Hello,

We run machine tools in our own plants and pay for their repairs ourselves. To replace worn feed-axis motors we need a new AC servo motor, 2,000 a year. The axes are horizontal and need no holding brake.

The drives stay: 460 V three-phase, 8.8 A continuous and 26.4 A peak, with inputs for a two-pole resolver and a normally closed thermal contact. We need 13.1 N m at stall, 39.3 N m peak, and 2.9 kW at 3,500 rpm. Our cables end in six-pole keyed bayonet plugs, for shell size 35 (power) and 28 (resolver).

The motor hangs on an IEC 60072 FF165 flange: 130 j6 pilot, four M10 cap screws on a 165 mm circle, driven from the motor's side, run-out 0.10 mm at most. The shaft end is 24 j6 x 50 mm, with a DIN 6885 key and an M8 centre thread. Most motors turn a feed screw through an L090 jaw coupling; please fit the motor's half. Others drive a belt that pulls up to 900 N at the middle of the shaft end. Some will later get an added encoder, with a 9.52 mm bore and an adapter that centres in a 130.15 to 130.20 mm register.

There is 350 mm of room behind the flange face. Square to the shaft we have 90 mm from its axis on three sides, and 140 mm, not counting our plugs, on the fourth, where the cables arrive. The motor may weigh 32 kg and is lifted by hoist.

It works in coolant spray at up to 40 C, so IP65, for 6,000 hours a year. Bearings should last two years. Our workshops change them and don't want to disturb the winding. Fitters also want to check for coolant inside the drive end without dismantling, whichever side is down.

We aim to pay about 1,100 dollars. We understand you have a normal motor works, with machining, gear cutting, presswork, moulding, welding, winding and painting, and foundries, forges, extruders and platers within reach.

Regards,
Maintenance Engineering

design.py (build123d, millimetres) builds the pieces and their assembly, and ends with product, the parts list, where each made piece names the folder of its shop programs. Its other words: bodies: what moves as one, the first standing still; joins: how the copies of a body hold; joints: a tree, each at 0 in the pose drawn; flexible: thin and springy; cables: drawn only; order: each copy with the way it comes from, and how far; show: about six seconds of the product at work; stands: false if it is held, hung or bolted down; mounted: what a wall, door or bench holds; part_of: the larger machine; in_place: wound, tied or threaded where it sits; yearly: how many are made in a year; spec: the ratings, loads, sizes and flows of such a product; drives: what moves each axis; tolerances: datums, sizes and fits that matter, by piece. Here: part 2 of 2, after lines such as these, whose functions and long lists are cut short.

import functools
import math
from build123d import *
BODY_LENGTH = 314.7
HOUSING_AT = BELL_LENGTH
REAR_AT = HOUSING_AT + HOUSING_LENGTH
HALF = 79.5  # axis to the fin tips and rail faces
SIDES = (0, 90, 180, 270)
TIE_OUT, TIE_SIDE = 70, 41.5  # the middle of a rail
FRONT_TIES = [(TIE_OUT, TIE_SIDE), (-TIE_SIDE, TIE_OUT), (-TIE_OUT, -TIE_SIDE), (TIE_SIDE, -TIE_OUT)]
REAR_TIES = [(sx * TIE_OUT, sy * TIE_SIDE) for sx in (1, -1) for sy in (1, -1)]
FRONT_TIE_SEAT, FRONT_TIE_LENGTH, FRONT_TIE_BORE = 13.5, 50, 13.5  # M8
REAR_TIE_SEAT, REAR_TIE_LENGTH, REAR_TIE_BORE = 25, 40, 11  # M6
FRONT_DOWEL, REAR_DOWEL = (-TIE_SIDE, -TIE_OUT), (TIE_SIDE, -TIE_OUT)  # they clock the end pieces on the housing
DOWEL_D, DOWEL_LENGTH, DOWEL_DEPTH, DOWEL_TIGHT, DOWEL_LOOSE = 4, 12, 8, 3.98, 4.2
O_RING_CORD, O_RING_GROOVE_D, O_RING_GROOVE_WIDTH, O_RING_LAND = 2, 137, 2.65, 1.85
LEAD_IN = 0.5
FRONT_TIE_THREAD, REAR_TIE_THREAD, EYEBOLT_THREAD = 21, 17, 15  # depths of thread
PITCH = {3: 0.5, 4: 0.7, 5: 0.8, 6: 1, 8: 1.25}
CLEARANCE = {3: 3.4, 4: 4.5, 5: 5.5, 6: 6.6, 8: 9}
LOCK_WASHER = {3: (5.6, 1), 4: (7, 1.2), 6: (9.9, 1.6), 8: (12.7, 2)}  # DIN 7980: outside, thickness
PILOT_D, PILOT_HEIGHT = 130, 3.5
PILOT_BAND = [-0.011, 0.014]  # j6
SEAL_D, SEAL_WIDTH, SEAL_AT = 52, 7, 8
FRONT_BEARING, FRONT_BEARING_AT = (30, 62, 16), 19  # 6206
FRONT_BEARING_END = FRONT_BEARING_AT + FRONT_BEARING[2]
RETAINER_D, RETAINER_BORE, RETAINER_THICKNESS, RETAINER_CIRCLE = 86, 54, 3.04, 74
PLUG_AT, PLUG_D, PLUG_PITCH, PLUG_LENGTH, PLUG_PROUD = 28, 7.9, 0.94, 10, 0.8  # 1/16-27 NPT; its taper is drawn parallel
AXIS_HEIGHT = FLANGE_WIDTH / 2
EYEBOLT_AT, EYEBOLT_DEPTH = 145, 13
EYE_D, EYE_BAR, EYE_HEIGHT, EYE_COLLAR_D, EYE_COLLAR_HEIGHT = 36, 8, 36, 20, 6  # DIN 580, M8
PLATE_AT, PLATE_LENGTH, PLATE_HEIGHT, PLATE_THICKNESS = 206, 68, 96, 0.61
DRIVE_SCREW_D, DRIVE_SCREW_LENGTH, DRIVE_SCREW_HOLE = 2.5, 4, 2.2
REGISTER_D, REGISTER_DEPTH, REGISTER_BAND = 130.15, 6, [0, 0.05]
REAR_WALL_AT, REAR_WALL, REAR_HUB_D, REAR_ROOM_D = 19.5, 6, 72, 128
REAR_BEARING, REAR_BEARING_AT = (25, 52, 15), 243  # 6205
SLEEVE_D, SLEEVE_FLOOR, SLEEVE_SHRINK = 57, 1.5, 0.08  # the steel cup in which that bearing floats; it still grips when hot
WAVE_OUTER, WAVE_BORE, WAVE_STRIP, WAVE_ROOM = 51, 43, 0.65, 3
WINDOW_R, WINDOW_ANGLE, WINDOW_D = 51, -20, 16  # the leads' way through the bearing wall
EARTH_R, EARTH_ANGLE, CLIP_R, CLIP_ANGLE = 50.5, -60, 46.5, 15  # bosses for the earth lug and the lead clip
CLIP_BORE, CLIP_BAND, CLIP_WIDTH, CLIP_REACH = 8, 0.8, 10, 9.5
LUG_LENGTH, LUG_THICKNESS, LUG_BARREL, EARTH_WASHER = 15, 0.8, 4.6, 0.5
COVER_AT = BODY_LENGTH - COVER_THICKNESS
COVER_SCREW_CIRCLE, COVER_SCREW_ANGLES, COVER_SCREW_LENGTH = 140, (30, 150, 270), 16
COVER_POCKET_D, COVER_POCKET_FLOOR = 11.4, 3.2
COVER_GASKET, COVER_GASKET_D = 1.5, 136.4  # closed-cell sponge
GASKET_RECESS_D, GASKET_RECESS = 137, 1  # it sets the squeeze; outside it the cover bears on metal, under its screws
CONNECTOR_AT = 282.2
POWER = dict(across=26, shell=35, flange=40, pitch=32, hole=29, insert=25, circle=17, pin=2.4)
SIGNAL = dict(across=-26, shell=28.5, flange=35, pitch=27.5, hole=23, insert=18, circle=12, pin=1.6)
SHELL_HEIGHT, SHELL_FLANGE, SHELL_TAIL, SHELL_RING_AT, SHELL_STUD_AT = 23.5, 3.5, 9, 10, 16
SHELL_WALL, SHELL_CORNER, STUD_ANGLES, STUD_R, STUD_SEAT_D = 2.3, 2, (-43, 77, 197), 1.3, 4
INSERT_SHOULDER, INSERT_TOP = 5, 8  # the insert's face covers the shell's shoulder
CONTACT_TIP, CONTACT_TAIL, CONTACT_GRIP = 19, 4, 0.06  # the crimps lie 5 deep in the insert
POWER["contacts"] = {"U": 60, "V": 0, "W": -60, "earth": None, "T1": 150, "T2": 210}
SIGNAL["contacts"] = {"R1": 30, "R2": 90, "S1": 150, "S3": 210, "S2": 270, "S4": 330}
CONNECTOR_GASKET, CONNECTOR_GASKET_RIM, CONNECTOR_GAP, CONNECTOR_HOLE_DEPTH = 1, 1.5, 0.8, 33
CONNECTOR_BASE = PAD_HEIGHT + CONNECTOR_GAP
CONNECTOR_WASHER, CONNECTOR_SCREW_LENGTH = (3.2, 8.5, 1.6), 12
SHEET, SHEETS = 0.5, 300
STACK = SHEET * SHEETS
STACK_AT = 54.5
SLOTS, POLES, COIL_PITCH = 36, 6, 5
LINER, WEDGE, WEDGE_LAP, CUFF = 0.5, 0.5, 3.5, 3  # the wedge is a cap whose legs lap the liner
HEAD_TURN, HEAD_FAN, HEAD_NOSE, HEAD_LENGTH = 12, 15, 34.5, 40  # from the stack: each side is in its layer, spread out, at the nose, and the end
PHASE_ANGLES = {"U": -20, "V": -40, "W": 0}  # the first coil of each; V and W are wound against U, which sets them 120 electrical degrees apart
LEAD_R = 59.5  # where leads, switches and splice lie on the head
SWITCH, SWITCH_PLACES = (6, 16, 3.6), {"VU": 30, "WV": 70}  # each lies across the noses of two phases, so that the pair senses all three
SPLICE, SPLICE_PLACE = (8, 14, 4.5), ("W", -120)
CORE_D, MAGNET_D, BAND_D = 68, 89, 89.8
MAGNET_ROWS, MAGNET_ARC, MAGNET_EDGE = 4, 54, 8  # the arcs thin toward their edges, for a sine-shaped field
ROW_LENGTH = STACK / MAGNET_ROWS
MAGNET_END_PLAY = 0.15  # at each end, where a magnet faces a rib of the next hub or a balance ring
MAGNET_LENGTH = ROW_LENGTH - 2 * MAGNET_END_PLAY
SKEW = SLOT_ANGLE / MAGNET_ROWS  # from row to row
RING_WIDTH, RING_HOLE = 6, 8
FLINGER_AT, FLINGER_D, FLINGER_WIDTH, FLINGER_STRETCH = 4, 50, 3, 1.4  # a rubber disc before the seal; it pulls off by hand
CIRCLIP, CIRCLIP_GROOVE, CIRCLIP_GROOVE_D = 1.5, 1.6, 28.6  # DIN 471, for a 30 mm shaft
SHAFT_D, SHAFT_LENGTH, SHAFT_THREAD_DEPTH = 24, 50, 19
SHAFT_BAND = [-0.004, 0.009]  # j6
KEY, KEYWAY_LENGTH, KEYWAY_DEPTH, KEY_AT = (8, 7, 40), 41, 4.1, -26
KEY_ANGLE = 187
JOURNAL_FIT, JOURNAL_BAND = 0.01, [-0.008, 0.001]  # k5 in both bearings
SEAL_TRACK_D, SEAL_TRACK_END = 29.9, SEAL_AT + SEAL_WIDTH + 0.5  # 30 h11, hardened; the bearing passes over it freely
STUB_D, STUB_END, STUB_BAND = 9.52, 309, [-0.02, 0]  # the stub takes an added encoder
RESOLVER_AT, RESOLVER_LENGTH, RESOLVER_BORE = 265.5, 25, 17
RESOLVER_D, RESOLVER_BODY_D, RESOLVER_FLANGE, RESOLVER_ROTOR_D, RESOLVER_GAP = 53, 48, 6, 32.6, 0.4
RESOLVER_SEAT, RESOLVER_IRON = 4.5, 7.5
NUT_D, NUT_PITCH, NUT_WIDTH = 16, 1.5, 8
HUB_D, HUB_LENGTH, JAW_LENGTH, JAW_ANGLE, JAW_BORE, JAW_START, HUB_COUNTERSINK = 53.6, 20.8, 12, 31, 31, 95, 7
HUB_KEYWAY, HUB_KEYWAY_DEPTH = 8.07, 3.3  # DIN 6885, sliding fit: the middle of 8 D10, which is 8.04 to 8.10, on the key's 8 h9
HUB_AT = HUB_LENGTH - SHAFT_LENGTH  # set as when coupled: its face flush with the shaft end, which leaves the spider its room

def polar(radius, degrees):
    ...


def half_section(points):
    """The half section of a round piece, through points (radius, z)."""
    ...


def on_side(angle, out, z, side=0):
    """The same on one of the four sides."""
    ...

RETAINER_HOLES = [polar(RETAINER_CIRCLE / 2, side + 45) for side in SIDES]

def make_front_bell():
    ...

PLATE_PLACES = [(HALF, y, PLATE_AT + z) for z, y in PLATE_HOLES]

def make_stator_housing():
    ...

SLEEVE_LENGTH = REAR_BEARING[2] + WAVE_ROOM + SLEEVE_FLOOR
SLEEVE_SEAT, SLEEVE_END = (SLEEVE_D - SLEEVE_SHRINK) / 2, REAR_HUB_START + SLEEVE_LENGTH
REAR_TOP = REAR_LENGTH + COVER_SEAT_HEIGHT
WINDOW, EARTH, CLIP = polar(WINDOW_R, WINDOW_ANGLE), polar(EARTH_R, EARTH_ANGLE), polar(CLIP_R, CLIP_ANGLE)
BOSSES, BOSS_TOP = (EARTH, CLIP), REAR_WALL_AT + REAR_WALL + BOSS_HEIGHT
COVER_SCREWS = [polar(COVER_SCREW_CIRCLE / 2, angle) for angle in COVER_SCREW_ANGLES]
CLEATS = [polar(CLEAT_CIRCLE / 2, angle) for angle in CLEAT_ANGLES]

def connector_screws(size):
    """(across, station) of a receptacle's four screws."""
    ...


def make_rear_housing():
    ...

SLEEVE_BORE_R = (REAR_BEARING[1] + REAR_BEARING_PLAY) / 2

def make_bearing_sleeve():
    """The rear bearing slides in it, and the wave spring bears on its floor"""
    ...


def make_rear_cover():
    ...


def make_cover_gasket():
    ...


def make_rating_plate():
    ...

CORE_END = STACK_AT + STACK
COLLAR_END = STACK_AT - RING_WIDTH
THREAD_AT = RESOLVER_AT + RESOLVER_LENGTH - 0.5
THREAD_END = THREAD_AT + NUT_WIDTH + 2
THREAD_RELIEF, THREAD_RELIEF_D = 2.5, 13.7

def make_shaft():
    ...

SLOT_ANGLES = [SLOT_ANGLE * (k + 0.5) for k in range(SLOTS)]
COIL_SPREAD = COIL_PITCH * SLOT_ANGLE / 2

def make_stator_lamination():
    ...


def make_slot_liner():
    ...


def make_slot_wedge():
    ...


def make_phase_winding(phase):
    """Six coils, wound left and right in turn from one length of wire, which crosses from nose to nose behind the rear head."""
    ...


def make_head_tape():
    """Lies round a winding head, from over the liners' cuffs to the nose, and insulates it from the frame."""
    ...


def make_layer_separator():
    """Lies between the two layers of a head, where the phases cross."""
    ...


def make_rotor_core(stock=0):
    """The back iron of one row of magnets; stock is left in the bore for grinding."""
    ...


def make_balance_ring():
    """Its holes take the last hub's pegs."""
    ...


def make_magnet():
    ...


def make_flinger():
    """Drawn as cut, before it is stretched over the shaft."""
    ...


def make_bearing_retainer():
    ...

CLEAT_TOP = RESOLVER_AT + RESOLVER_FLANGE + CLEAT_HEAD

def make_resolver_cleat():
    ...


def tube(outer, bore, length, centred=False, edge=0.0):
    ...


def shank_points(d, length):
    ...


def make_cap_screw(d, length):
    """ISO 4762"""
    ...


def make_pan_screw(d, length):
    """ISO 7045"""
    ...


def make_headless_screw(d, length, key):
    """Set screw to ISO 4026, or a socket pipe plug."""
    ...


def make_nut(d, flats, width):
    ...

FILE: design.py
def make_lock_washer(d):
    """Pressed flat."""
    outside, thickness = LOCK_WASHER[d]
    with BuildPart() as washer:
        add(tube(outside, d + 0.1, thickness))
        Box(outside, 0.1 * d, thickness, align=(Align.MIN, Align.CENTER, Align.MIN), mode=Mode.SUBTRACT)
    return washer.part


def make_circlip():
    bore = CIRCLIP_GROOVE_D / 2
    with BuildPart() as clip:
        with BuildSketch():
            with Locations((-0.9, 0)):
                Circle(bore + 2.6)
            with Locations((bore + 1.2, 0)):
                RectangleRounded(6.6, 13, 2)
            Circle(bore, mode=Mode.SUBTRACT)
            Rectangle(2 * bore, 3, align=(Align.MIN, Align.CENTER), mode=Mode.SUBTRACT)
            with Locations((bore + 2.2, 4), (bore + 2.2, -4)):
                Circle(1, mode=Mode.SUBTRACT)
        extrude(amount=CIRCLIP)
    return clip.part


def make_o_ring(bore, cord):
    with BuildPart() as ring:
        Torus((bore + cord) / 2, cord / 2)
    return ring.part


def make_drive_screw():
    """Its spiral flutes cut into the hole; there the shank is drawn just over the hole's size"""
    neck = [(DRIVE_SCREW_D / 2, 0), (DRIVE_SCREW_D / 2, -PLATE_THICKNESS), (DRIVE_SCREW_HOLE / 2 + 0.04, -PLATE_THICKNESS)]
    with BuildPart() as screw:
        with BuildSketch(Plane.XZ):
            with BuildLine():
                Polyline((2.1, 0), *neck, *shank_points(DRIVE_SCREW_HOLE + 0.08, DRIVE_SCREW_LENGTH)[1:], (0, 1.6))
                TangentArc((0, 1.6), (2.1, 0), tangent=(1, 0))
            make_face()
        revolve(axis=Axis.Z)
    return screw.part


def make_eyebolt():
    """DIN 580, forged in one piece: the collar bears on the rail, and the eye stands across the motor."""
    with BuildPart() as eyebolt:
        revolve(half_section([(0, EYE_COLLAR_HEIGHT), (EYE_COLLAR_D / 2, EYE_COLLAR_HEIGHT), (EYE_COLLAR_D / 2, 0), *shank_points(8, EYEBOLT_DEPTH)]), Axis.Z)
        with Locations((0, 0, EYE_HEIGHT - EYE_D / 2)):
            Torus((EYE_D - EYE_BAR) / 2, EYE_BAR / 2, rotation=(0, -90, 0))
    return eyebolt.part


def square_holes(size):
    return GridLocations(size["pitch"], size["pitch"], 2, 2)


def contact_places(size):
    return {name: (0, 0) if angle is None else polar(size["circle"] / 2, angle) for name, angle in size["contacts"].items()}


def make_receptacle(size):
    """Square-flange bayonet shell with a key, and three studs riveted through its wall."""
    r, tail, bore = size["shell"] / 2, size["hole"] / 2 - 0.5, size["insert"] / 2
    with BuildPart() as shell:
        with BuildSketch() as flange:
            Rectangle(size["flange"], size["flange"])
            chamfer(flange.vertices(), SHELL_CORNER)
            Circle(bore, mode=Mode.SUBTRACT)
            with square_holes(size):
                Circle(CLEARANCE[3] / 2, mode=Mode.SUBTRACT)
        extrude(amount=SHELL_FLANGE)
        revolve(half_section([(bore, -SHELL_TAIL), (tail - 0.5, -SHELL_TAIL), (tail, 0.5 - SHELL_TAIL), (tail, 1), (r, 1), (r, SHELL_RING_AT - 0.9),
                              (r - 0.5, SHELL_RING_AT - 0.9), (r - 0.5, SHELL_RING_AT + 0.9), (r, SHELL_RING_AT + 0.9), (r, SHELL_HEIGHT), (r - 1, SHELL_HEIGHT),
                              (r - SHELL_WALL, SHELL_HEIGHT - 1.5), (r - SHELL_WALL, INSERT_SHOULDER), (bore, INSERT_SHOULDER)]), Axis.Z)
        with Locations(*[on_side(angle, r, SHELL_STUD_AT) for angle in STUD_ANGLES]):
            Cylinder(STUD_SEAT_D / 2, 1, mode=Mode.SUBTRACT)
            with Locations((0, 0, -0.7), (0, 0, 0.7 - SHELL_WALL)):
                Sphere(STUD_R)
        with Locations((SHELL_WALL + 0.5 - r, 0, INSERT_TOP + 6)):
            Box(2, 2, 12)
    return shell.part


def make_insert(size):
    """The receptacle's insulator: each contact lies in a cavity of its own, and only its pin comes through the face."""
    places = contact_places(size).values()
    with BuildPart() as insert:
        with BuildSketch(Plane.XY.offset(-SHELL_TAIL)):
            Circle(size["insert"] / 2)
            with Locations(*places):
                Circle((size["pin"] + 1 - CONTACT_GRIP) / 2, mode=Mode.SUBTRACT)
        extrude(amount=SHELL_TAIL + INSERT_SHOULDER)
        with BuildSketch(Plane.XY.offset(INSERT_SHOULDER)):
            Circle(size["shell"] / 2 - SHELL_WALL)
            with Locations(*places):
                Circle(size["pin"] / 2 + 0.05, mode=Mode.SUBTRACT)
        extrude(amount=INSERT_TOP - INSERT_SHOULDER)
    return insert.part


def make_contact(size):
    """Crimp pin, pushed into the insert from behind, up to its shoulder."""
    pin, body = size["pin"] / 2, size["pin"] / 2 + 0.5
    with BuildPart() as contact:
        revolve(half_section([(0, -CONTACT_TAIL), (body, -CONTACT_TAIL), (body, INSERT_SHOULDER), (pin, INSERT_SHOULDER),
                              (pin, CONTACT_TIP - pin), (pin / 3, CONTACT_TIP), (0, CONTACT_TIP)]), Axis.Z)
    return contact.part


def make_connector_gasket(size):
    with BuildPart() as gasket:
        with BuildSketch():
            Rectangle(size["flange"] + 2 * CONNECTOR_GASKET_RIM, size["flange"] + 2 * CONNECTOR_GASKET_RIM)
            Circle(size["hole"] / 2, mode=Mode.SUBTRACT)
            with square_holes(size):
                Circle(CLEARANCE[3] / 2, mode=Mode.SUBTRACT)
        extrude(amount=CONNECTOR_GASKET)
    return gasket.part


def make_key():
    with BuildPart() as key:
        with BuildSketch():
            SlotOverall(KEY[2], KEY[0])
        extrude(amount=KEY[1])
    return key.part


def make_coupling_hub():
    with BuildPart() as hub:
        add(tube(HUB_D, SHAFT_D + 0.02, HUB_LENGTH, edge=0.6))
        with BuildSketch():
            with PolarLocations(0, 3, JAW_START):
                Polygon((0, 0), polar(HUB_D, -JAW_ANGLE / 2), polar(HUB_D, JAW_ANGLE / 2), align=None)
            Circle(HUB_D / 2 - 0.6, mode=Mode.INTERSECT)
            Circle(JAW_BORE / 2, mode=Mode.SUBTRACT)
        extrude(amount=-JAW_LENGTH)
        with BuildSketch():
            Rectangle(SHAFT_D / 2 + HUB_KEYWAY_DEPTH, HUB_KEYWAY, align=(Align.MIN, Align.CENTER))
        extrude(amount=HUB_LENGTH, mode=Mode.SUBTRACT)
        with Locations(*[on_side(side, HUB_D / 2, HUB_LENGTH / 2) for side in (0, 180)]):
            CounterSinkHole(3, HUB_COUNTERSINK / 2, HUB_D / 2, 90)
    return hub.part


def bearing_sizes(bearing):
    """Radii of the inner ring's land, the circle of the balls, a ball and the outer ring's land."""
    bore, outside, _ = bearing
    return bore / 2 + 0.16 * (outside - bore), (bore + outside) / 4, 0.15 * (outside - bore), outside / 2 - 0.15 * (outside - bore)


def make_inner_ring(bearing):
    land, circle, ball, _ = bearing_sizes(bearing)
    with BuildPart() as ring:
        add(tube(2 * land, bearing[0], bearing[2], edge=LEAD_IN))
        with Locations((0, 0, bearing[2] / 2)):
            Torus(circle, ball + 0.02, mode=Mode.SUBTRACT)
    return ring.part


def make_outer_ring(bearing):
    """With both seals and the row of balls, which is drawn as a ring."""
    inner, circle, ball, land = bearing_sizes(bearing)
    inner, outer, width = inner + 0.1, bearing[1] / 2, bearing[2]
    with BuildPart() as ring:
        revolve(half_section([(inner, 0.4), (land, 0.4), (land, 0), (outer - 0.6, 0), (outer, 0.6), (outer, width - 0.6), (outer - 0.6, width), (land, width),
                              (land, width - 0.4), (inner, width - 0.4), (inner, width - 1.6), (land, width - 1.6), (land, 1.6), (inner, 1.6)]), Axis.Z)
        with Locations((0, 0, width / 2)):
            Torus(circle, ball)
    return ring.part


def make_wave_spring():
    """Three waves, 4.5 high when free; drawn a little into the faces that it presses on."""
    mean, swing = (WAVE_OUTER + WAVE_BORE) / 4, (WAVE_ROOM - WAVE_STRIP) / 2 + 0.1
    with BuildPart() as wave:
        for angle in range(0, 121, 15):
            with BuildSketch(Plane.XZ.rotated((0, 0, angle))):
                with Locations((mean, WAVE_ROOM / 2 + swing * math.sin(math.radians(3 * angle)))):
                    Rectangle((WAVE_OUTER - WAVE_BORE) / 2, WAVE_STRIP)
        loft()
    with BuildPart() as spring:
        with PolarLocations(0, 3):
            add(wave.part)
    return spring.part


def make_lip_seal():
    """DIN 3760 AS. Its open side and sprung lip, at z = 0, face out toward oil and coolant; grease fills the room up to the second lip.
    Both lips are drawn a little into the shaft."""
    outer, lip, back = SEAL_D / 2, SEAL_TRACK_D / 2 - 0.1, SEAL_WIDTH
    with BuildPart() as seal:
        revolve(half_section([(outer, 0), (outer, back - 0.6), (outer - 0.4, back), (lip, back), (lip, back - 0.4), (lip + 1, back - 1.6),
                              (lip + 1, 4), (lip, 2), (lip + 1, 1), (lip + 2.4, 1), (lip + 2.4, back - 2), (outer - 2, back - 2), (outer - 2, 0)]), Axis.Z)
    return seal.part


def make_resolver_stator():
    bore = RESOLVER_ROTOR_D / 2 + RESOLVER_GAP
    with BuildPart() as stator:
        revolve(half_section([(bore, 0), (RESOLVER_D / 2 - 0.4, 0), (RESOLVER_D / 2, 0.4), (RESOLVER_D / 2, RESOLVER_FLANGE), (RESOLVER_BODY_D / 2, RESOLVER_FLANGE),
                              (RESOLVER_BODY_D / 2, RESOLVER_IRON), (bore, RESOLVER_IRON)]), Axis.Z)
    return stator.part


def make_resolver_coils():
    """The potted windings and rotary transformer, which the six leads leave."""
    bore = RESOLVER_ROTOR_D / 2 + RESOLVER_GAP
    with BuildPart() as coils:
        revolve(half_section([(bore, RESOLVER_IRON), (RESOLVER_BODY_D / 2, RESOLVER_IRON),
                              (RESOLVER_BODY_D / 2, RESOLVER_LENGTH, 1), (bore, RESOLVER_LENGTH)]), Axis.Z)
    return coils.part


def make_grommet():
    r = WINDOW_D / 2
    with BuildPart() as grommet:
        revolve(half_section([(r - 2, -2), (r - 0.5, -2), (r + 0.6, -0.4), (r + 0.6, 0), (r, 0), (r, REAR_WALL), (r + 2, REAR_WALL),
                              (r + 2, REAR_WALL + 1.5, 0.6), (r - 2, REAR_WALL + 1.5, 0.6)]), Axis.Z)
    return grommet.part


def make_capsule(width, length, height):
    """A thermal switch or a crimp splice in its sleeve, lying along Y."""
    with BuildPart() as capsule:
        Box(width, length, height, align=(Align.CENTER, Align.CENTER, Align.MIN))
        fillet(capsule.edges().filter_by(Axis.Y), height / 3)
    return capsule.part


def make_earth_lug():
    with BuildPart() as lug:
        with BuildSketch():
            Circle(4.2)
            Rectangle(4, LUG_LENGTH - 1, align=(Align.CENTER, Align.MIN))
            Circle(2.15, mode=Mode.SUBTRACT)
        extrude(amount=LUG_THICKNESS)
        with BuildSketch(Plane.XZ.offset(-LUG_LENGTH)):
            with Locations((0, LUG_BARREL / 2 + 0.1)):
                Circle(LUG_BARREL / 2)
        extrude(amount=7)
    return lug.part


def make_lead_clip():
    """P-clip: its loop lies along Y, beside the screw."""
    r = CLIP_BORE / 2 + CLIP_BAND
    with BuildPart() as clip:
        with BuildSketch(Plane.XZ):
            with Locations((-CLIP_WIDTH / 2, 0)):
                Rectangle(CLIP_REACH + CLIP_WIDTH / 2, 2 * CLIP_BAND, align=(Align.MIN, Align.MIN))
            with Locations((CLIP_REACH, r)):
                Circle(r)
                Circle(CLIP_BORE / 2, mode=Mode.SUBTRACT)
        extrude(amount=CLIP_WIDTH / 2, both=True)
        Hole(CLEARANCE[4] / 2)
    return clip.part


def make_dowel():
    with BuildPart() as dowel:
        Cylinder(DOWEL_D / 2, DOWEL_LENGTH, align=(Align.CENTER, Align.CENTER, Align.MIN))
        chamfer(dowel.edges().filter_by(GeomType.CIRCLE), 0.4)
    return dowel.part


# ---------------------------------------------------------------- places
AXIS = Pos(0, 0, AXIS_HEIGHT) * Plane.YZ.location
ROTOR = AXIS * Rot(0, 0, KEY_ANGLE)
FLIP = Rot(180, 0, 0)
HEAD_END = CORE_END + HEAD_LENGTH
RETAINER_TOP = FRONT_BEARING_END + RETAINER_THICKNESS
BOSS_AT = REAR_AT + BOSS_TOP
LUG_TOP = BOSS_AT + LUG_THICKNESS
FLANGE_TOP = CONNECTOR_BASE + SHELL_FLANGE
WASHER_TOP = FLANGE_TOP + CONNECTOR_WASHER[2]
CONNECTOR_SCREWS = [place for size in (POWER, SIGNAL) for place in connector_screws(size)]
GASKET_BASE = CONNECTOR_BASE - (CONNECTOR_GAP + CONNECTOR_GASKET) / 2
O_RING_AT = O_RING_LAND + O_RING_GROOVE_WIDTH / 2
HUB_MIDDLE = HUB_AT - HUB_LENGTH / 2
SET_SCREW_LENGTH = 10
SET_SCREW_TIPS = [(0, SHAFT_D / 2 - KEYWAY_DEPTH + KEY[1]), (180, SHAFT_D / 2)]  # one bears on the key, one on the shaft


def at(station, x=0, y=0, turn=0):
    return AXIS * Pos(x, y, station) * Rot(0, 0, turn)


def on_rotor(station, turn=0):
    return ROTOR * Pos(0, 0, station) * Rot(0, 0, turn)


def on_top(across, station, height):
    return Pos(station, across, AXIS_HEIGHT + height)


def on_pad(size, height, x=0, y=0):
    return on_top(size["across"] + y, CONNECTOR_AT + x, height)


def on_head(angle):
    return at(HEAD_END, *polar(LEAD_R, angle), angle)


def in_heads(distance):
    """At both ends, so far from the stack and pointing away from it."""
    return at(STACK_AT - distance) * FLIP, at(CORE_END + distance)


if __name__ == "__main__":
    lamination, liner, wedge, magnet = make_stator_lamination(), make_slot_liner(), make_slot_wedge(), make_magnet()
    core, balance_ring, cleat, switch = make_rotor_core(), make_balance_ring(), make_resolver_cleat(), make_capsule(*SWITCH)
    front_screw, rear_screw = make_cap_screw(8, FRONT_TIE_LENGTH), make_cap_screw(6, REAR_TIE_LENGTH)
    retainer_screw, cleat_screw = make_cap_screw(4, 12), make_cap_screw(3, 10)
    cover_screw, connector_screw = make_pan_screw(5, COVER_SCREW_LENGTH), make_pan_screw(3, CONNECTOR_SCREW_LENGTH)
    washer = tube(CONNECTOR_WASHER[1], CONNECTOR_WASHER[0], CONNECTOR_WASHER[2], edge=0.4)
    front_washer, rear_washer, retainer_washer, small_washer = (make_lock_washer(d) for d in (8, 6, 4, 3))
    eyebolt, drive_screw = make_eyebolt(), make_drive_screw()
    dowel, tape, separator, boss_screw = make_dowel(), make_head_tape(), make_layer_separator(), make_pan_screw(4, 8)
    plug, set_screw = make_headless_screw(PLUG_D, PLUG_LENGTH, 4), make_headless_screw(6, SET_SCREW_LENGTH, 3)
    o_ring, power_contact, signal_contact = make_o_ring(O_RING_GROOVE_D, O_RING_CORD), make_contact(POWER), make_contact(SIGNAL)
    assembly = Compound(children=[
        at(0) * make_front_bell(),  # Front bell-1
        at(HOUSING_AT) * make_stator_housing(),  # Stator housing-1
        at(REAR_AT) * make_rear_housing(),  # Rear housing-1
        at(COVER_AT) * make_rear_cover(),  # Rear cover-1
        at(COVER_AT - (GASKET_RECESS + COVER_GASKET) / 2) * make_cover_gasket(),  # Cover gasket-1
        *[at(COVER_AT + COVER_POCKET_FLOOR, x, y) * cover_screw for x, y in COVER_SCREWS],  # Cover screw
        *[at(FRONT_TIE_SEAT, x, y) * FLIP * front_washer for x, y in FRONT_TIES],  # Front lock washer
        *[at(FRONT_TIE_SEAT - LOCK_WASHER[8][1], x, y) * FLIP * front_screw for x, y in FRONT_TIES],  # Front screw
        *[at(REAR_AT + REAR_TIE_SEAT, x, y) * rear_washer for x, y in REAR_TIES],  # Rear lock washer
        *[at(REAR_AT + REAR_TIE_SEAT + LOCK_WASHER[6][1], x, y) * rear_screw for x, y in REAR_TIES],  # Rear screw
        *[at(z - DOWEL_LENGTH / 2, *place) * dowel for z, place in ((HOUSING_AT, FRONT_DOWEL), (REAR_AT, REAR_DOWEL))],  # Dowel
        *[at(z) * o_ring for z in (HOUSING_AT + O_RING_AT, REAR_AT - O_RING_AT)],  # Spigot O-ring
        *[at(STACK_AT + k * SHEET) * lamination for k in range(SHEETS)],  # Stator lamination
        *[at(STACK_AT - CUFF, turn=angle) * liner for angle in SLOT_ANGLES],  # Slot liner
        *[at(STACK_AT - CUFF, turn=angle) * wedge for angle in SLOT_ANGLES],  # Slot wedge
        at(STACK_AT + STACK / 2, turn=PHASE_ANGLES["U"]) * make_phase_winding("U"),  # Winding U-1
        at(STACK_AT + STACK / 2, turn=PHASE_ANGLES["V"]) * make_phase_winding("V"),  # Winding V-1
        at(STACK_AT + STACK / 2, turn=PHASE_ANGLES["W"]) * make_phase_winding("W"),  # Winding W-1
        *[place * separator for place in in_heads(HEAD_TURN)],  # Layer separator
        *[place * tape for place in in_heads(0)],  # Head tape
        *[on_head(angle) * switch for angle in SWITCH_PLACES.values()],  # Thermal switch
        on_head(SPLICE_PLACE[1]) * make_capsule(*SPLICE),  # Star point splice-1
        on_rotor(0) * make_shaft(),  # Shaft-1
        *[on_rotor(STACK_AT + row * ROW_LENGTH, row * SKEW) * core for row in range(MAGNET_ROWS)],  # Rotor core
        *[on_rotor(z, MAGNET_ROWS * SKEW) * balance_ring for z in (COLLAR_END, CORE_END)],  # Balance ring
        *[on_rotor(STACK_AT + row * ROW_LENGTH + MAGNET_END_PLAY, pole * 360 / POLES + row * SKEW) * magnet for row in range(MAGNET_ROWS) for pole in range(POLES)],  # Magnet
        on_rotor(STACK_AT - RING_WIDTH / 2) * tube(BAND_D, MAGNET_D, STACK + RING_WIDTH),  # Magnet band-1
        on_rotor(FLINGER_AT) * make_flinger(),  # Flinger-1
        on_rotor(FRONT_BEARING_AT - CIRCLIP) * make_circlip(),  # Circlip-1
        on_rotor(FRONT_BEARING_AT) * make_inner_ring(FRONT_BEARING),  # Front bearing inner ring-1
        at(FRONT_BEARING_AT) * make_outer_ring(FRONT_BEARING),  # Front bearing outer ring-1
        at(FRONT_BEARING_END) * make_bearing_retainer(),  # Bearing retainer-1
        *[at(RETAINER_TOP, x, y) * retainer_washer for x, y in RETAINER_HOLES],  # Retainer lock washer
        *[at(RETAINER_TOP + LOCK_WASHER[4][1], x, y) * retainer_screw for x, y in RETAINER_HOLES],  # Retainer screw
        at(SEAL_AT) * make_lip_seal(),  # Lip seal-1
        on_rotor(REAR_BEARING_AT) * make_inner_ring(REAR_BEARING),  # Rear bearing inner ring-1
        at(REAR_BEARING_AT) * make_outer_ring(REAR_BEARING),  # Rear bearing outer ring-1
        at(REAR_AT + SLEEVE_END) * FLIP * make_bearing_sleeve(),  # Bearing sleeve-1
        at(REAR_BEARING_AT + REAR_BEARING[2]) * make_wave_spring(),  # Wave spring-1
        on_rotor(RESOLVER_AT) * tube(RESOLVER_ROTOR_D, RESOLVER_BORE, RESOLVER_LENGTH, edge=0.3),  # Resolver rotor-1
        on_rotor(RESOLVER_AT + RESOLVER_LENGTH) * make_nut(NUT_D, 24, NUT_WIDTH),  # Resolver nut-1
        at(RESOLVER_AT) * make_resolver_stator(),  # Resolver stator-1
        at(RESOLVER_AT) * make_resolver_coils(),  # Resolver coils-1
        *[at(CLEAT_TOP, x, y) * FLIP * cleat for x, y in CLEATS],  # Resolver cleat
        *[at(CLEAT_TOP, x, y) * small_washer for x, y in CLEATS],  # Cleat lock washer
        *[at(CLEAT_TOP + LOCK_WASHER[3][1], x, y) * cleat_screw for x, y in CLEATS],  # Cleat screw
        at(REAR_AT + REAR_WALL_AT, *WINDOW) * make_grommet(),  # Grommet-1
        at(BOSS_AT, *EARTH, EARTH_ANGLE) * make_earth_lug(),  # Earth lug-1
        at(LUG_TOP, *EARTH) * tube(8, 4.3, EARTH_WASHER),  # Earth washer-1
        at(LUG_TOP + EARTH_WASHER, *EARTH) * boss_screw,  # Earth screw-1
        at(BOSS_AT, *CLIP, CLIP_ANGLE) * make_lead_clip(),  # Lead clip-1
        at(BOSS_AT + 2 * CLIP_BAND, *CLIP) * boss_screw,  # Clip screw-1
        on_pad(POWER, GASKET_BASE) * make_connector_gasket(POWER),  # Power gasket-1
        on_pad(POWER, CONNECTOR_BASE) * make_receptacle(POWER),  # Power receptacle-1
        on_pad(POWER, CONNECTOR_BASE) * make_insert(POWER),  # Power insert-1
        on_pad(POWER, CONNECTOR_BASE + SHELL_RING_AT) * make_o_ring(POWER["shell"] - 1, 1.8),  # Power O-ring-1
        *[on_pad(POWER, CONNECTOR_BASE, x, y) * power_contact for x, y in contact_places(POWER).values()],  # Power contact
        on_pad(SIGNAL, GASKET_BASE) * make_connector_gasket(SIGNAL),  # Signal gasket-1
        on_pad(SIGNAL, CONNECTOR_BASE) * make_receptacle(SIGNAL),  # Signal receptacle-1
        on_pad(SIGNAL, CONNECTOR_BASE) * make_insert(SIGNAL),  # Signal insert-1
        on_pad(SIGNAL, CONNECTOR_BASE + SHELL_RING_AT) * make_o_ring(SIGNAL["shell"] - 1, 1.8),  # Signal O-ring-1
        *[on_pad(SIGNAL, CONNECTOR_BASE, x, y) * signal_contact for x, y in contact_places(SIGNAL).values()],  # Signal contact
        *[on_top(*place, FLANGE_TOP) * washer for place in CONNECTOR_SCREWS],  # Connector washer

        *[on_top(*place, WASHER_TOP) * small_washer for place in CONNECTOR_SCREWS],  # Connector lock washer
        *[on_top(*place, WASHER_TOP + LOCK_WASHER[3][1]) * connector_screw for place in CONNECTOR_SCREWS],  # Connector screw
        *[on_top(y, EYEBOLT_AT, HALF) * eyebolt for y in (TIE_SIDE, -TIE_SIDE)],  # Eyebolt
        *[AXIS * on_side(side, HALF + PLUG_PROUD, PLUG_AT) * plug for side in SIDES],  # Inspection plug
        AXIS * on_side(0, HALF, PLATE_AT) * make_rating_plate(),  # Rating plate-1
        *[AXIS * on_side(0, x + PLATE_THICKNESS, z, y) * drive_screw for x, y, z in PLATE_PLACES],  # Drive screw
        ROTOR * on_side(0, SHAFT_D / 2 - KEYWAY_DEPTH, KEY_AT) * make_key(),  # Key-1
        on_rotor(HUB_AT - HUB_LENGTH) * make_coupling_hub(),  # Coupling hub-1
        *[ROTOR * on_side(side, tip + SET_SCREW_LENGTH, HUB_MIDDLE) * set_screw for side, tip in SET_SCREW_TIPS],  # Hub set screw
    ])


# ---------------------------------------------------------------- product
def copies(name, count):
    return [f"{name}-{k + 1}" for k in range(count)]


def point(x, y, station):
    """Across, up and station, in the product's frame."""
    return [round(station, 2), round(x, 2), round(y + AXIS_HEIGHT, 2)]


def lead(d, colour, *way):
    """way: (across, up, station, heading) for each point."""
    through = [["frame", point(x, y, z), [round(v, 2) for v in (back, across, up)]] for x, y, z, (across, up, back) in way]
    return {"d": d, "finish": f"{colour} plastic", "through": through}


BACK, UP = (0, 0, 1), (0, 1, 0)
LOOM_R, LOOM_AT, LOOM_BEND = CLIP_R + CLIP_REACH, BOSS_AT + CLIP_BORE / 2 + CLIP_BAND, 12
LANES = {"earth": (0, 2.6), "V": (2.2, 1.3), "U": (2.2, -1.3), "T1": (0, -2.6), "T2": (-2.2, -1.3), "W": (-2.2, 1.3)}  # outward and rearward from the loom's middle
LAST_COIL = -360 / POLES
FRONT, REAR, TOP, PLATE_SIDE = [-1, 0, 0], [1, 0, 0], [0, 0, 1], [0, 1, 0]


def to_contact(size, name):
    """Straight up into the insert."""
    x, y = contact_places(size)[name]
    return [(size["across"] + y, CONNECTOR_BASE - below, CONNECTOR_AT + x, UP) for below in (SHELL_TAIL + 5, CONTACT_TAIL)]


def circling(radius, angle, station, way=1, rise=0):
    """A point that heads round the axis, climbing toward the rear at rise degrees."""
    on, back = polar(1, rise)
    return *polar(radius, angle), station, (*polar(way * on, angle + 90), back)


def through_clip(name):
    """Along the wall of the rear room, 25 mm clear of the resolver, and up to the power receptacle; once unclipped, the bow lets that be lifted out."""
    out, back = LANES[name]
    return [*[circling(LOOM_R + out, CLIP_ANGLE + turn, LOOM_AT + back) for turn in (-5, 5, 20)], *to_contact(POWER, name)]


def through_grommet(name):
    out, back = LANES[name]
    (x, y), (u, v) = polar(WINDOW_R + out, WINDOW_ANGLE), polar(-back, WINDOW_ANGLE + 90)
    return [(x + u, y + v, REAR_AT + REAR_WALL_AT, BACK), (x + u, y + v, LOOM_AT - LOOM_BEND, BACK),
            circling(WINDOW_R + out + 1, WINDOW_ANGLE + math.degrees(LOOM_BEND / WINDOW_R), LOOM_AT + back), *through_clip(name)]


def capsule_end(size, angle, end, offset, way):
    """Where a lead meets one end of a switch or splice."""
    (x, y), (u, v) = polar(LEAD_R + offset, angle), polar(end * size[1] / 2, angle + 90)
    return x + u, y + v, HEAD_END + size[2] / 2, (*polar(way, angle + 90), 0)


def phase_lead(phase, colour, way, rise):
    """From the phase's first coil."""
    return lead(2.4, colour, circling(LEAD_R, PHASE_ANGLES[phase], HEAD_END, way, rise), *through_grommet(phase))


def star_lead(phase, colour, offset):
    """From the phase's last coil, along the head to the splice."""
    start = PHASE_ANGLES[phase] + LAST_COIL
    along = [circling(LEAD_R + offset, angle, HEAD_END + SPLICE[2] / 2, -1) for angle in range(round(start) - 12, SPLICE_PLACE[1] + 15, -15)]
    return lead(2.4, colour, circling(LEAD_R + min(offset, 1), start, HEAD_END, -1, 20), *along, capsule_end(SPLICE, SPLICE_PLACE[1], 1, offset, -1))


def resolver_lead(name, colour):
    """It sweeps wide round the resolver, which can then be turned to its zero."""
    way = to_contact(SIGNAL, name)
    across, _, station, _ = way[0]
    angle, sweep = (222, 44) if across > SIGNAL["across"] else (238, 50)
    return lead(1.2, colour, (*polar(RESOLVER_BODY_D / 2, angle), station, (*polar(1, angle), 0)), circling(sweep, angle - 25, station, -1),
                (across, 54, station, UP), *way)


def step(names, way, travel):
    return {"put": [names] if isinstance(names, str) else names, "from": way, "travel": travel}


def side_way(angle, turn=0):
    y, z = polar(1, angle + turn)
    return [0, round(y, 4), round(z, 4)]


def lock_washer(d):
    return {"bought": f"spring lock washer DIN 7980 for M{d}", "material": "spring steel", "finish": "blackened steel"}


def thread(male, d, pitch, start, end):
    return {"male": male, "d": d, "pitch": pitch, "from": list(start), "to": list(end)}


BLACK = "#1e1e20 paint"
LAMINATIONS, CORES, MAGNETS = copies("Stator lamination", SHEETS), copies("Rotor core", MAGNET_ROWS), copies("Magnet", POLES * MAGNET_ROWS)
WINDINGS = [f"Winding {phase}-1" for phase in PHASE_ANGLES]
SLOT_PHASES = [next(phase for phase, first in PHASE_ANGLES.items() if (angle - first) % (360 / POLES) in (COIL_SPREAD, 360 / POLES - COIL_SPREAD)) for angle in SLOT_ANGLES]
NEAR_SWITCH, FAR_SWITCH = SWITCH_PLACES.values()
WIRE = {"bought": "enamelled copper winding wire 2 x 1.06 mm, class H, 90 m", "material": "copper", "finish": "copper", "grams": 1420}
POWER_RECEPTACLE = "keyed bayonet flange receptacle, shell 35, 6 poles, 600 V 30 A, IP67"
SIGNAL_RECEPTACLE = "keyed bayonet flange receptacle, shell 28, 6 poles, 250 V 10 A, IP67"
RESOLVER = "frameless brushless resolver size 21, 2 poles, 7 V 5 kHz"
GREASE = "synthetic polyurea grease, -40 to 160 C"
FRONT_BEARING_NAME, REAR_BEARING_NAME = f"ball bearing 6206-2RS, 30 x 62 x 16, {GREASE}", f"ball bearing 6205-2RS, 25 x 52 x 15, {GREASE}"

product = {
    "name": "Brushless AC servo motor, 149 mm frame",
    "yearly": 2000,
    "pieces": {
        "Front bell": {"folder": "front_bell", "material": "cast iron", "finish": BLACK},
        "Stator housing": {"folder": "stator_housing", "material": "aluminium 6063-T6", "finish": BLACK,
                           "threads": [thread(False, 8, PITCH[8], *[(x, y, EYEBOLT_AT - HOUSING_AT) for y in (HALF, HALF - EYEBOLT_THREAD)]) for x in (TIE_SIDE, -TIE_SIDE)]},
        "Rear housing": {"folder": "rear_housing", "material": "aluminium A356", "finish": BLACK},
        "Rear cover": {"folder": "rear_cover", "material": "aluminium A380", "finish": "#2c2c2e paint"},
        "Cover gasket": {"folder": "cover_gasket", "material": "foam", "finish": "black rubber"},  # closed-cell EPDM sponge
        "Rating plate": {"folder": "rating_plate", "material": "aluminium 5052-H32", "finish": "aluminium"},
        "Stator lamination": {"folder": "stator_lamination", "material": "electrical steel M400-50A", "finish": "steel"},  # the strip comes insulated on both faces, coat class C5
        "Slot liner": {"folder": "slot_liner", "material": "phenolic laminate", "finish": "#e8dcb8 plastic"},
        "Slot wedge": {"folder": "slot_wedge", "material": "phenolic laminate", "finish": "#b98a4a plastic"},
        "Shaft": {"folder": "shaft", "material": "steel C45", "finish": "steel",
                  "threads": [thread(True, NUT_D, NUT_PITCH, (0, 0, THREAD_END), (0, 0, THREAD_AT + THREAD_RELIEF))]},
        "Rotor core": {"folder": "rotor_core", "material": "sintered steel", "finish": "steel"},
        "Balance ring": {"folder": "balance_ring", "material": "aluminium 6061-T6", "finish": "aluminium"},
        "Flinger": {"folder": "flinger", "material": "rubber NBR", "finish": "black rubber"},
        "Bearing sleeve": {"folder": "bearing_sleeve", "material": "steel C45", "finish": "steel"},
        "Bearing retainer": {"folder": "bearing_retainer", "material": "mild steel S235", "finish": "zinc steel"},
        "Resolver cleat": {"folder": "resolver_cleat", "material": "stainless steel 303", "finish": "stainless steel"},
        "Winding U": WIRE,
        "Winding V": WIRE,
        "Winding W": WIRE,
        "Head tape": {"bought": "glass cloth tape 25 x 0.23, class H, half-lapped", "material": "glass fibre tape", "finish": "#efe9d6 plastic", "grams": 10},
        "Layer separator": {"bought": "aramid paper tape 22 x 0.38, class H", "material": "aramid paper tape", "finish": "#e8dcb8 plastic", "grams": 3},
        "Thermal switch": {"bought": "bimetal thermal switch, normally closed, 155 C, 115 V 1 A", "finish": "white plastic", "grams": 2},
        "Star point splice": {"bought": "crimp splice 6 mm2, insulated by a silicone-glass sleeve, class H, 600 V", "finish": "yellow plastic", "grams": 3},
        "Magnet": {"bought": f"ferrite arc magnet Y30H-2, R44.5 x R34 x {MAGNET_LENGTH:g}", "material": "ferrite", "finish": "#3c3c40 plastic", "grams": 68},
        "Magnet band": {"bought": "glass banding tape with epoxy resin", "material": "glass fibre tape", "finish": "#cfc48e plastic", "grams": 35},
        "Front bearing inner ring": {"bought": FRONT_BEARING_NAME, "material": "bearing steel 100Cr6", "finish": "steel", "grams": 60},
        "Front bearing outer ring": {"bought": FRONT_BEARING_NAME, "material": "bearing steel 100Cr6", "finish": "steel", "grams": 140},
        "Rear bearing inner ring": {"bought": REAR_BEARING_NAME, "material": "bearing steel 100Cr6", "finish": "steel", "grams": 40},
        "Rear bearing outer ring": {"bought": REAR_BEARING_NAME, "material": "bearing steel 100Cr6", "finish": "steel", "grams": 90},
        "Wave spring": {"bought": "wave spring washer 51 x 43 x 0.65, free height 4.5, 130 N at 3", "material": "spring steel",
                        "finish": "blackened steel", "flexible": True, "grams": 3},
        "Circlip": {"bought": "circlip DIN 471 30 x 1.5", "material": "spring steel", "finish": "blackened steel", "flexible": True, "grams": 3.3},
        "Lip seal": {"bought": "radial shaft seal DIN 3760 AS 30 x 52 x 7 FKM, greased", "material": "rubber FKM", "finish": "black rubber", "grams": 17},
        "Spigot O-ring": {"bought": f"ORING {O_RING_GROOVE_D}x{O_RING_CORD}", "material": "rubber FKM"},
        "Resolver stator": {"bought": RESOLVER, "material": "steel", "finish": "steel", "grams": 95},
        "Resolver coils": {"bought": RESOLVER, "material": "epoxy", "finish": "#8a3a20 plastic", "grams": 65},
        "Resolver rotor": {"bought": RESOLVER, "material": "steel", "finish": "copper", "grams": 90},
        "Resolver nut": {"bought": f"ISO4035 M{NUT_D}x{NUT_PITCH}"},
        "Grommet": {"bought": "rubber grommet 12 x 16 for a 6 mm wall", "material": "silicone", "finish": "black rubber", "grams": 2},
        "Earth lug": {"bought": "crimp ring terminal M4, 2.5 mm2", "material": "copper", "finish": "tin", "grams": 1.5},
        "Lead clip": {"bought": "silicone-cushioned steel P-clip, 8 mm, for M4", "material": "steel", "finish": "black plastic", "grams": 3},
        "Power receptacle": {"bought": POWER_RECEPTACLE, "material": "zinc", "finish": "#141416 paint", "grams": 75},
        "Power insert": {"bought": POWER_RECEPTACLE, "material": "PBT-GF30", "finish": "black plastic", "grams": 10},
        "Signal receptacle": {"bought": SIGNAL_RECEPTACLE, "material": "zinc", "finish": "#141416 paint", "grams": 54},
        "Signal insert": {"bought": SIGNAL_RECEPTACLE, "material": "PBT-GF30", "finish": "black plastic", "grams": 6},
        "Power contact": {"bought": "crimp pin contact size 12, 30 A", "material": "brass", "finish": "gold", "grams": 1.2},
        "Signal contact": {"bought": "crimp pin contact size 16, 10 A", "material": "brass", "finish": "gold", "grams": 0.6},
        "Power gasket": {"bought": "flange gasket for receptacle shell 35", "material": "rubber CR", "finish": "black rubber", "grams": 1.5},
        "Signal gasket": {"bought": "flange gasket for receptacle shell 28", "material": "rubber CR", "finish": "black rubber", "grams": 1.2},
        "Power O-ring": {"bought": "ORING 34x1.8", "material": "silicone", "finish": "#7a5a4a rubber"},
        "Signal O-ring": {"bought": "ORING 27.5x1.8", "material": "silicone", "finish": "#7a5a4a rubber"},
        "Connector washer": {"bought": "bonded sealing washer 3.2 x 8.5 x 1.6", "material": "steel", "finish": "blackened steel", "grams": 0.5},
        "Connector screw": {"bought": f"ISO7045 M3x{CONNECTOR_SCREW_LENGTH}", "finish": "blackened steel"},
        "Cover screw": {"bought": f"ISO7045 M5x{COVER_SCREW_LENGTH}", "finish": "#77777a steel"},
        "Earth screw": {"bought": "ISO7045 M4x8"},
        "Clip screw": {"bought": "ISO7045 M4x8"},
        "Front screw": {"bought": f"ISO4762 M8x{FRONT_TIE_LENGTH}", "finish": "blackened steel"},
        "Rear screw": {"bought": f"ISO4762 M6x{REAR_TIE_LENGTH}", "finish": "blackened steel"},
        "Retainer screw": {"bought": "ISO4762 M4x12"},
        "Cleat screw": {"bought": "ISO4762 M3x10"},
        "Front lock washer": lock_washer(8),
        "Rear lock washer": lock_washer(6),
        "Retainer lock washer": lock_washer(4),
        "Cleat lock washer": lock_washer(3),
        "Connector lock washer": lock_washer(3),
        "Earth washer": {"bought": "serrated lock washer DIN 6798 A 4.3", "material": "spring steel", "finish": "zinc steel"},
        "Dowel": {"bought": f"ISO2338 {DOWEL_D}x{DOWEL_LENGTH}"},
        "Eyebolt": {"bought": "forged lifting eyebolt DIN 580 M8", "material": "steel", "finish": BLACK, "grams": 60,
                    "threads": [thread(True, 8, PITCH[8], (0, 0, 0), (0, 0, -EYEBOLT_DEPTH))]},
        "Inspection plug": {"bought": "socket pipe plug 1/16-27 NPT, pre-coated with thread sealant", "material": "steel", "finish": BLACK, "grams": 3,
                            "threads": [thread(True, PLUG_D, PLUG_PITCH, (0, 0, 0), (0, 0, -PLUG_LENGTH))]},
        "Drive screw": {"bought": "round head drive screw, type U, knurled, 2.5 x 4", "material": "stainless steel", "finish": "stainless steel", "grams": 0.3},
        "Key": {"bought": "parallel key DIN 6885 A 8 x 7 x 40", "material": "steel C45", "finish": "steel", "grams": 17},
        "Coupling hub": {"bought": "jaw coupling hub L090, bore 24 with keyway", "material": "sintered steel", "finish": "#8a7f72 steel", "grams": 275,
                         "threads": [thread(False, 6, 1, (way * HUB_D / 2, 0, HUB_LENGTH / 2), (way * SHAFT_D / 2, 0, HUB_LENGTH / 2)) for way in (1, -1)]},
        "Hub set screw": {"bought": f"ISO4026 M6x{SET_SCREW_LENGTH}", "finish": "blackened steel"},
    },
    # the standard faces, and the three diameters that leave the rear bearing free to slide in its shrunk-in sleeve
    "tolerances": {
        "Front bell": {"features": [{"at": [PILOT_D / 2, 0, -PILOT_HEIGHT / 2], "size": PILOT_BAND}]},
        "Shaft": {"features": [{"at": [-SHAFT_D / 2, 0, -SHAFT_LENGTH / 2], "size": SHAFT_BAND},
                               *[{"at": [(bore + JOURNAL_FIT) / 2, 0, station + width / 2], "size": JOURNAL_BAND}
                                 for (bore, _, width), station in ((FRONT_BEARING, FRONT_BEARING_AT), (REAR_BEARING, REAR_BEARING_AT))],
                               {"at": [STUB_D / 2, 0, (THREAD_END + STUB_END) / 2], "size": STUB_BAND}]},
        "Bearing sleeve": {"features": [{"at": [SLEEVE_BORE_R, 0, SLEEVE_LENGTH / 2], "size": "H6"}, {"at": [SLEEVE_D / 2, 0, SLEEVE_LENGTH / 2], "size": "js6"}]},
        "Rear housing": {"features": [{"at": [SLEEVE_SEAT, 0, SLEEVE_END - SLEEVE_LENGTH / 2], "size": "JS6"},
                                      {"at": [REGISTER_D / 2, 0, REAR_TOP - REGISTER_DEPTH / 2], "size": REGISTER_BAND}]},
    },
    "bodies": {
        "frame": ["Front bell-1"],
        "rotor": ["Shaft-1", *CORES, *copies("Balance ring", 2), *MAGNETS, "Magnet band-1", "Flinger-1", "Circlip-1", "Front bearing inner ring-1",
                  "Rear bearing inner ring-1", "Resolver rotor-1", "Resolver nut-1", "Key-1", "Coupling hub-1", *copies("Hub set screw", 2)],
    },
    "joins": [
        *[[a, b, "weld"] for a, b in zip(LAMINATIONS, LAMINATIONS[1:])],  # laser seams along the six notches
        *[[sheet, "Stator housing-1", "press"] for sheet in LAMINATIONS],  # shrunk on
        # the impregnating varnish bonds liners, windings, wedges and tapes; each liner sticks to every sheet
        *[[liner, LAMINATIONS[0], "glue"] for liner in copies("Slot liner", SLOTS)],
        *[[tape, winding, "glue"] for winding in WINDINGS for tape in (*copies("Head tape", 2), *copies("Layer separator", 2))],
        *[[f"Slot {part}-{k + 1}", f"Winding {phase}-1", "glue"] for k, phase in enumerate(SLOT_PHASES) for part in ("liner", "wedge")],
        # switches, splice and leads are laced to the head with cord before it is varnished
        *[[f"Thermal switch-{k + 1}", f"Winding {phase}-1", "glue"] for k, phases in enumerate(SWITCH_PLACES) for phase in phases],
        ["Star point splice-1", f"Winding {SPLICE_PLACE[0]}-1", "glue"],
        *[[name, "Shaft-1", "press"] for name in (*CORES, *copies("Balance ring", 2), "Flinger-1", "Front bearing inner ring-1", "Rear bearing inner ring-1")],
        *[[name, CORES[k // POLES], "glue"] for k, name in enumerate(MAGNETS)],
        *[["Magnet band-1", name, "glue"] for name in (*MAGNETS, *copies("Balance ring", 2))],
        ["Circlip-1", "Shaft-1", "snap"],
        ["Lip seal-1", "Front bell-1", "press"],
        ["Bearing sleeve-1", "Rear housing-1", "press"],
        *[[name, "Stator housing-1", "press"] for name in (*copies("Dowel", 2), *copies("Drive screw", 4))],
        # a clip in the insert latches each contact
        *[[name, f"{kind} insert-1", "press"] for kind in ("Power", "Signal") for name in copies(f"{kind} contact", 6)],
    ],
    "joints": [{"name": "shaft", "type": "hinge", "on": "frame", "moves": "rotor", "at": point(0, 0, 0), "axis": REAR}],
    # 174 turns a phase on 1.7 mWb a pole give 109 V at 1000 rpm, and 1.5 N m an ampere when hot; 13.1 N m is at stall, 7.9 at 3500 rpm
    "drives": [{"joint": "shaft", "by": ["Stator lamination-1", "Magnet-1"], "rated": 13.1, "peak": 39.3, "speed": 21000, "brake": False}],
    # Supply: 460 V three-phase from the drive in its cabinet, 8.8 A at stall and 26.4 A peak.
    #   The drive has the fuses and the current limit, and its contactor is the emergency stop.
    # Power receptacle, 30 A: U, V and W (AWG 14, PTFE, 600 V) to the windings, which meet in the star point; earth to the lug on the rear housing;
    #   the two thermal switches in series (24 V, 1 A at most) to the drive's fault input.
    # Signal receptacle: resolver excitation R1, R2 (7 V, 5 kHz, 50 mA), sine S1, S3 and cosine S2, S4 to the drive's resolver input.
    "cables": [
        phase_lead("U", "red", 1, 90),
        phase_lead("V", "white", 1, 15),
        phase_lead("W", "blue", -1, 15),
        star_lead("U", "red", 0),
        star_lead("V", "white", -2.5),
        star_lead("W", "blue", 2.5),
        lead(2.4, "green", circling(math.hypot(EARTH_R, LUG_LENGTH), EARTH_ANGLE + math.degrees(math.atan(LUG_LENGTH / EARTH_R)), BOSS_AT + LUG_BARREL / 2),
             circling(WINDOW_R, WINDOW_ANGLE + 8, LOOM_AT + LANES["earth"][1] + 1.5), *through_clip("earth")),
        lead(1.4, "orange", capsule_end(SWITCH, NEAR_SWITCH, -1, -1.5, -1), circling(55, 3, HEAD_END + 8, -1, 15), *through_grommet("T1")),
        lead(1.4, "orange", capsule_end(SWITCH, NEAR_SWITCH, 1, 1.5, 1), capsule_end(SWITCH, FAR_SWITCH, -1, 1.5, 1)),
        lead(1.4, "orange", capsule_end(SWITCH, FAR_SWITCH, -1, -1.5, -1), circling(54, 35, HEAD_END + 6, -1), circling(50, 3, HEAD_END + 8, -1, 10), *through_grommet("T2")),
        *[resolver_lead(name, colour) for name, colour in zip(SIGNAL["contacts"], ("red", "black", "yellow", "blue", "white", "brown"))],
    ],
    "order": [
        {"put": LAMINATIONS[:1]},
        *[step(sheet, REAR, SHEET) for sheet in LAMINATIONS[1:]],
        step(copies("Slot liner", SLOTS), REAR, 160),
        step(copies("Slot wedge", SLOTS), REAR, 160),  # the inserter pushes them in together with the coils
        *[{"put": [winding], "in_place": "wound"} for winding in WINDINGS],  # wound on a former and drawn into the slots
        *[{"put": copies(tape, 2), "in_place": "wound"} for tape in ("Layer separator", "Head tape")],
        step([*copies("Thermal switch", 2), "Star point splice-1"], REAR, 20),
        step("Stator housing-1", REAR, 200),  # heated, down to its shoulder; only the leads need to point at the grommet
        step("Dowel-1", FRONT, 30),
        step("Dowel-2", REAR, 30),
        {"group": "rotor", "steps": [
            {"put": ["Shaft-1"]},
            *[step(name, REAR, 260) for name in ("Balance ring-1", *CORES)],  # heated
            *[step(name, side_way(k % POLES * 360 / POLES + k // POLES * SKEW, KEY_ANGLE), 30) for k, name in enumerate(MAGNETS)],
            step("Balance ring-2", REAR, 100),
            {"put": ["Magnet band-1"], "in_place": "wound"},
            step(["Rear bearing inner ring-1", "Rear bearing outer ring-1"], REAR, 70)]},
        {"group": "rear end", "steps": [
            {"put": ["Rear housing-1"]},
            step("Bearing sleeve-1", FRONT, 30),  # the housing heated
            step("Spigot O-ring-2", FRONT, 15),
            step("Grommet-1", REAR, 50),
            step("Wave spring-1", FRONT, 30)]},
        {"group": "front end", "steps": [
            {"put": ["Front bell-1"]},
            step(["Front bearing inner ring-1", "Front bearing outer ring-1"], REAR, 40),
            step("Bearing retainer-1", REAR, 25),
            step(copies("Retainer lock washer", 4), REAR, 20),
            step(copies("Retainer screw", 4), REAR, 30),
            step("Spigot O-ring-1", REAR, 15),
            step("@rotor", REAR, 110),
            step("Circlip-1", FRONT, 75)]},  # with flinger and seal drawn off it comes out again, and frees the rotor for a bearing change
        step("@front end", FRONT, 290),
        step(copies("Front lock washer", 4), FRONT, 20),
        step(copies("Front screw", 4), FRONT, 70),
        step("@rear end", REAR, 80),
        step(copies("Rear lock washer", 4), REAR, 45),
        step(copies("Rear screw", 4), REAR, 85),
        step(["Resolver rotor-1", "Resolver stator-1", "Resolver coils-1"], REAR, 50),
        step("Resolver nut-1", REAR, 25),
        step(copies("Resolver cleat", 3), REAR, 45),
        step(copies("Cleat lock washer", 3), REAR, 40),
        step(copies("Cleat screw", 3), REAR, 50),  # tightened once the resolver is turned to its zero
        step("Earth lug-1", REAR, 40),
        step("Earth washer-1", REAR, 40),
        step("Earth screw-1", REAR, 45),
        *[{"group": f"{kind} connector", "steps": [
            {"put": [f"{kind} receptacle-1", f"{kind} insert-1"]},
            step(copies(f"{kind} contact", 6), [0, 0, -1], 35),
            step(f"{kind} O-ring-1", TOP, 20)]} for kind in ("Power", "Signal")],
        step(["Power gasket-1", "Signal gasket-1"], TOP, 10),
        step("@Power connector", TOP, 25),
        step("@Signal connector", TOP, 25),
        step(copies("Connector washer", 8), TOP, 25),
        step(copies("Connector lock washer", 8), TOP, 25),
        step(copies("Connector screw", 8), TOP, 35),
        step("Lead clip-1", REAR, 40),
        step("Clip screw-1", REAR, 45),
        step("Cover gasket-1", REAR, 10),
        step("Rear cover-1", REAR, 15),
        step(copies("Cover screw", 3), REAR, 25),
        step("Lip seal-1", FRONT, 70),
        step("Flinger-1", FRONT, 60),
        *[step(f"Inspection plug-{k + 1}", side_way(side), 20) for k, side in enumerate(SIDES)],
        step("Rating plate-1", PLATE_SIDE, 10),
        step(copies("Drive screw", 4), PLATE_SIDE, 10),
        step(copies("Eyebolt", 2), TOP, 20),  # tightened to 10 N m, collars down on the rails
        step("Key-1", side_way(0, KEY_ANGLE), 15),
        step("Coupling hub-1", FRONT, 45),
        step("Hub set screw-1", side_way(0, KEY_ANGLE), 20),
        step("Hub set screw-2", side_way(180, KEY_ANGLE), 20),
    ],
    "show": [{"move": {"shaft": 90}, "seconds": 0.7}, {"move": {"shaft": 180}, "seconds": 0.7},
             {"move": {"shaft": 1080}, "seconds": 2.5, "steady": True}, {"move": {"shaft": 0}, "seconds": 2.5}],
    "stands": False,
    "mounted": ["Front bell-1"],
    "part_of": "machine tool feed axis",
    "spec": {
        "size": [BODY_LENGTH + SHAFT_LENGTH + JAW_LENGTH, None, None],  # the motor, and the jaws of its hub
        "grams": 27750 + 275,  # the motor and its coupling hub
        "volts": 460, "watts": 2900, "ip": 65,  # the watts are those at the shaft
        "mates": [["Front bell-1", "PCD 165"], ["Shaft-1", "M8"]],
        "loads": [{"joint": "shaft", "newton_metres": 39.3},
                  {"on": "Shaft-1", "newtons": 900, "way": [0, 0, -1], "at": point(0, 0, -SHAFT_LENGTH / 2)}],
    },
}
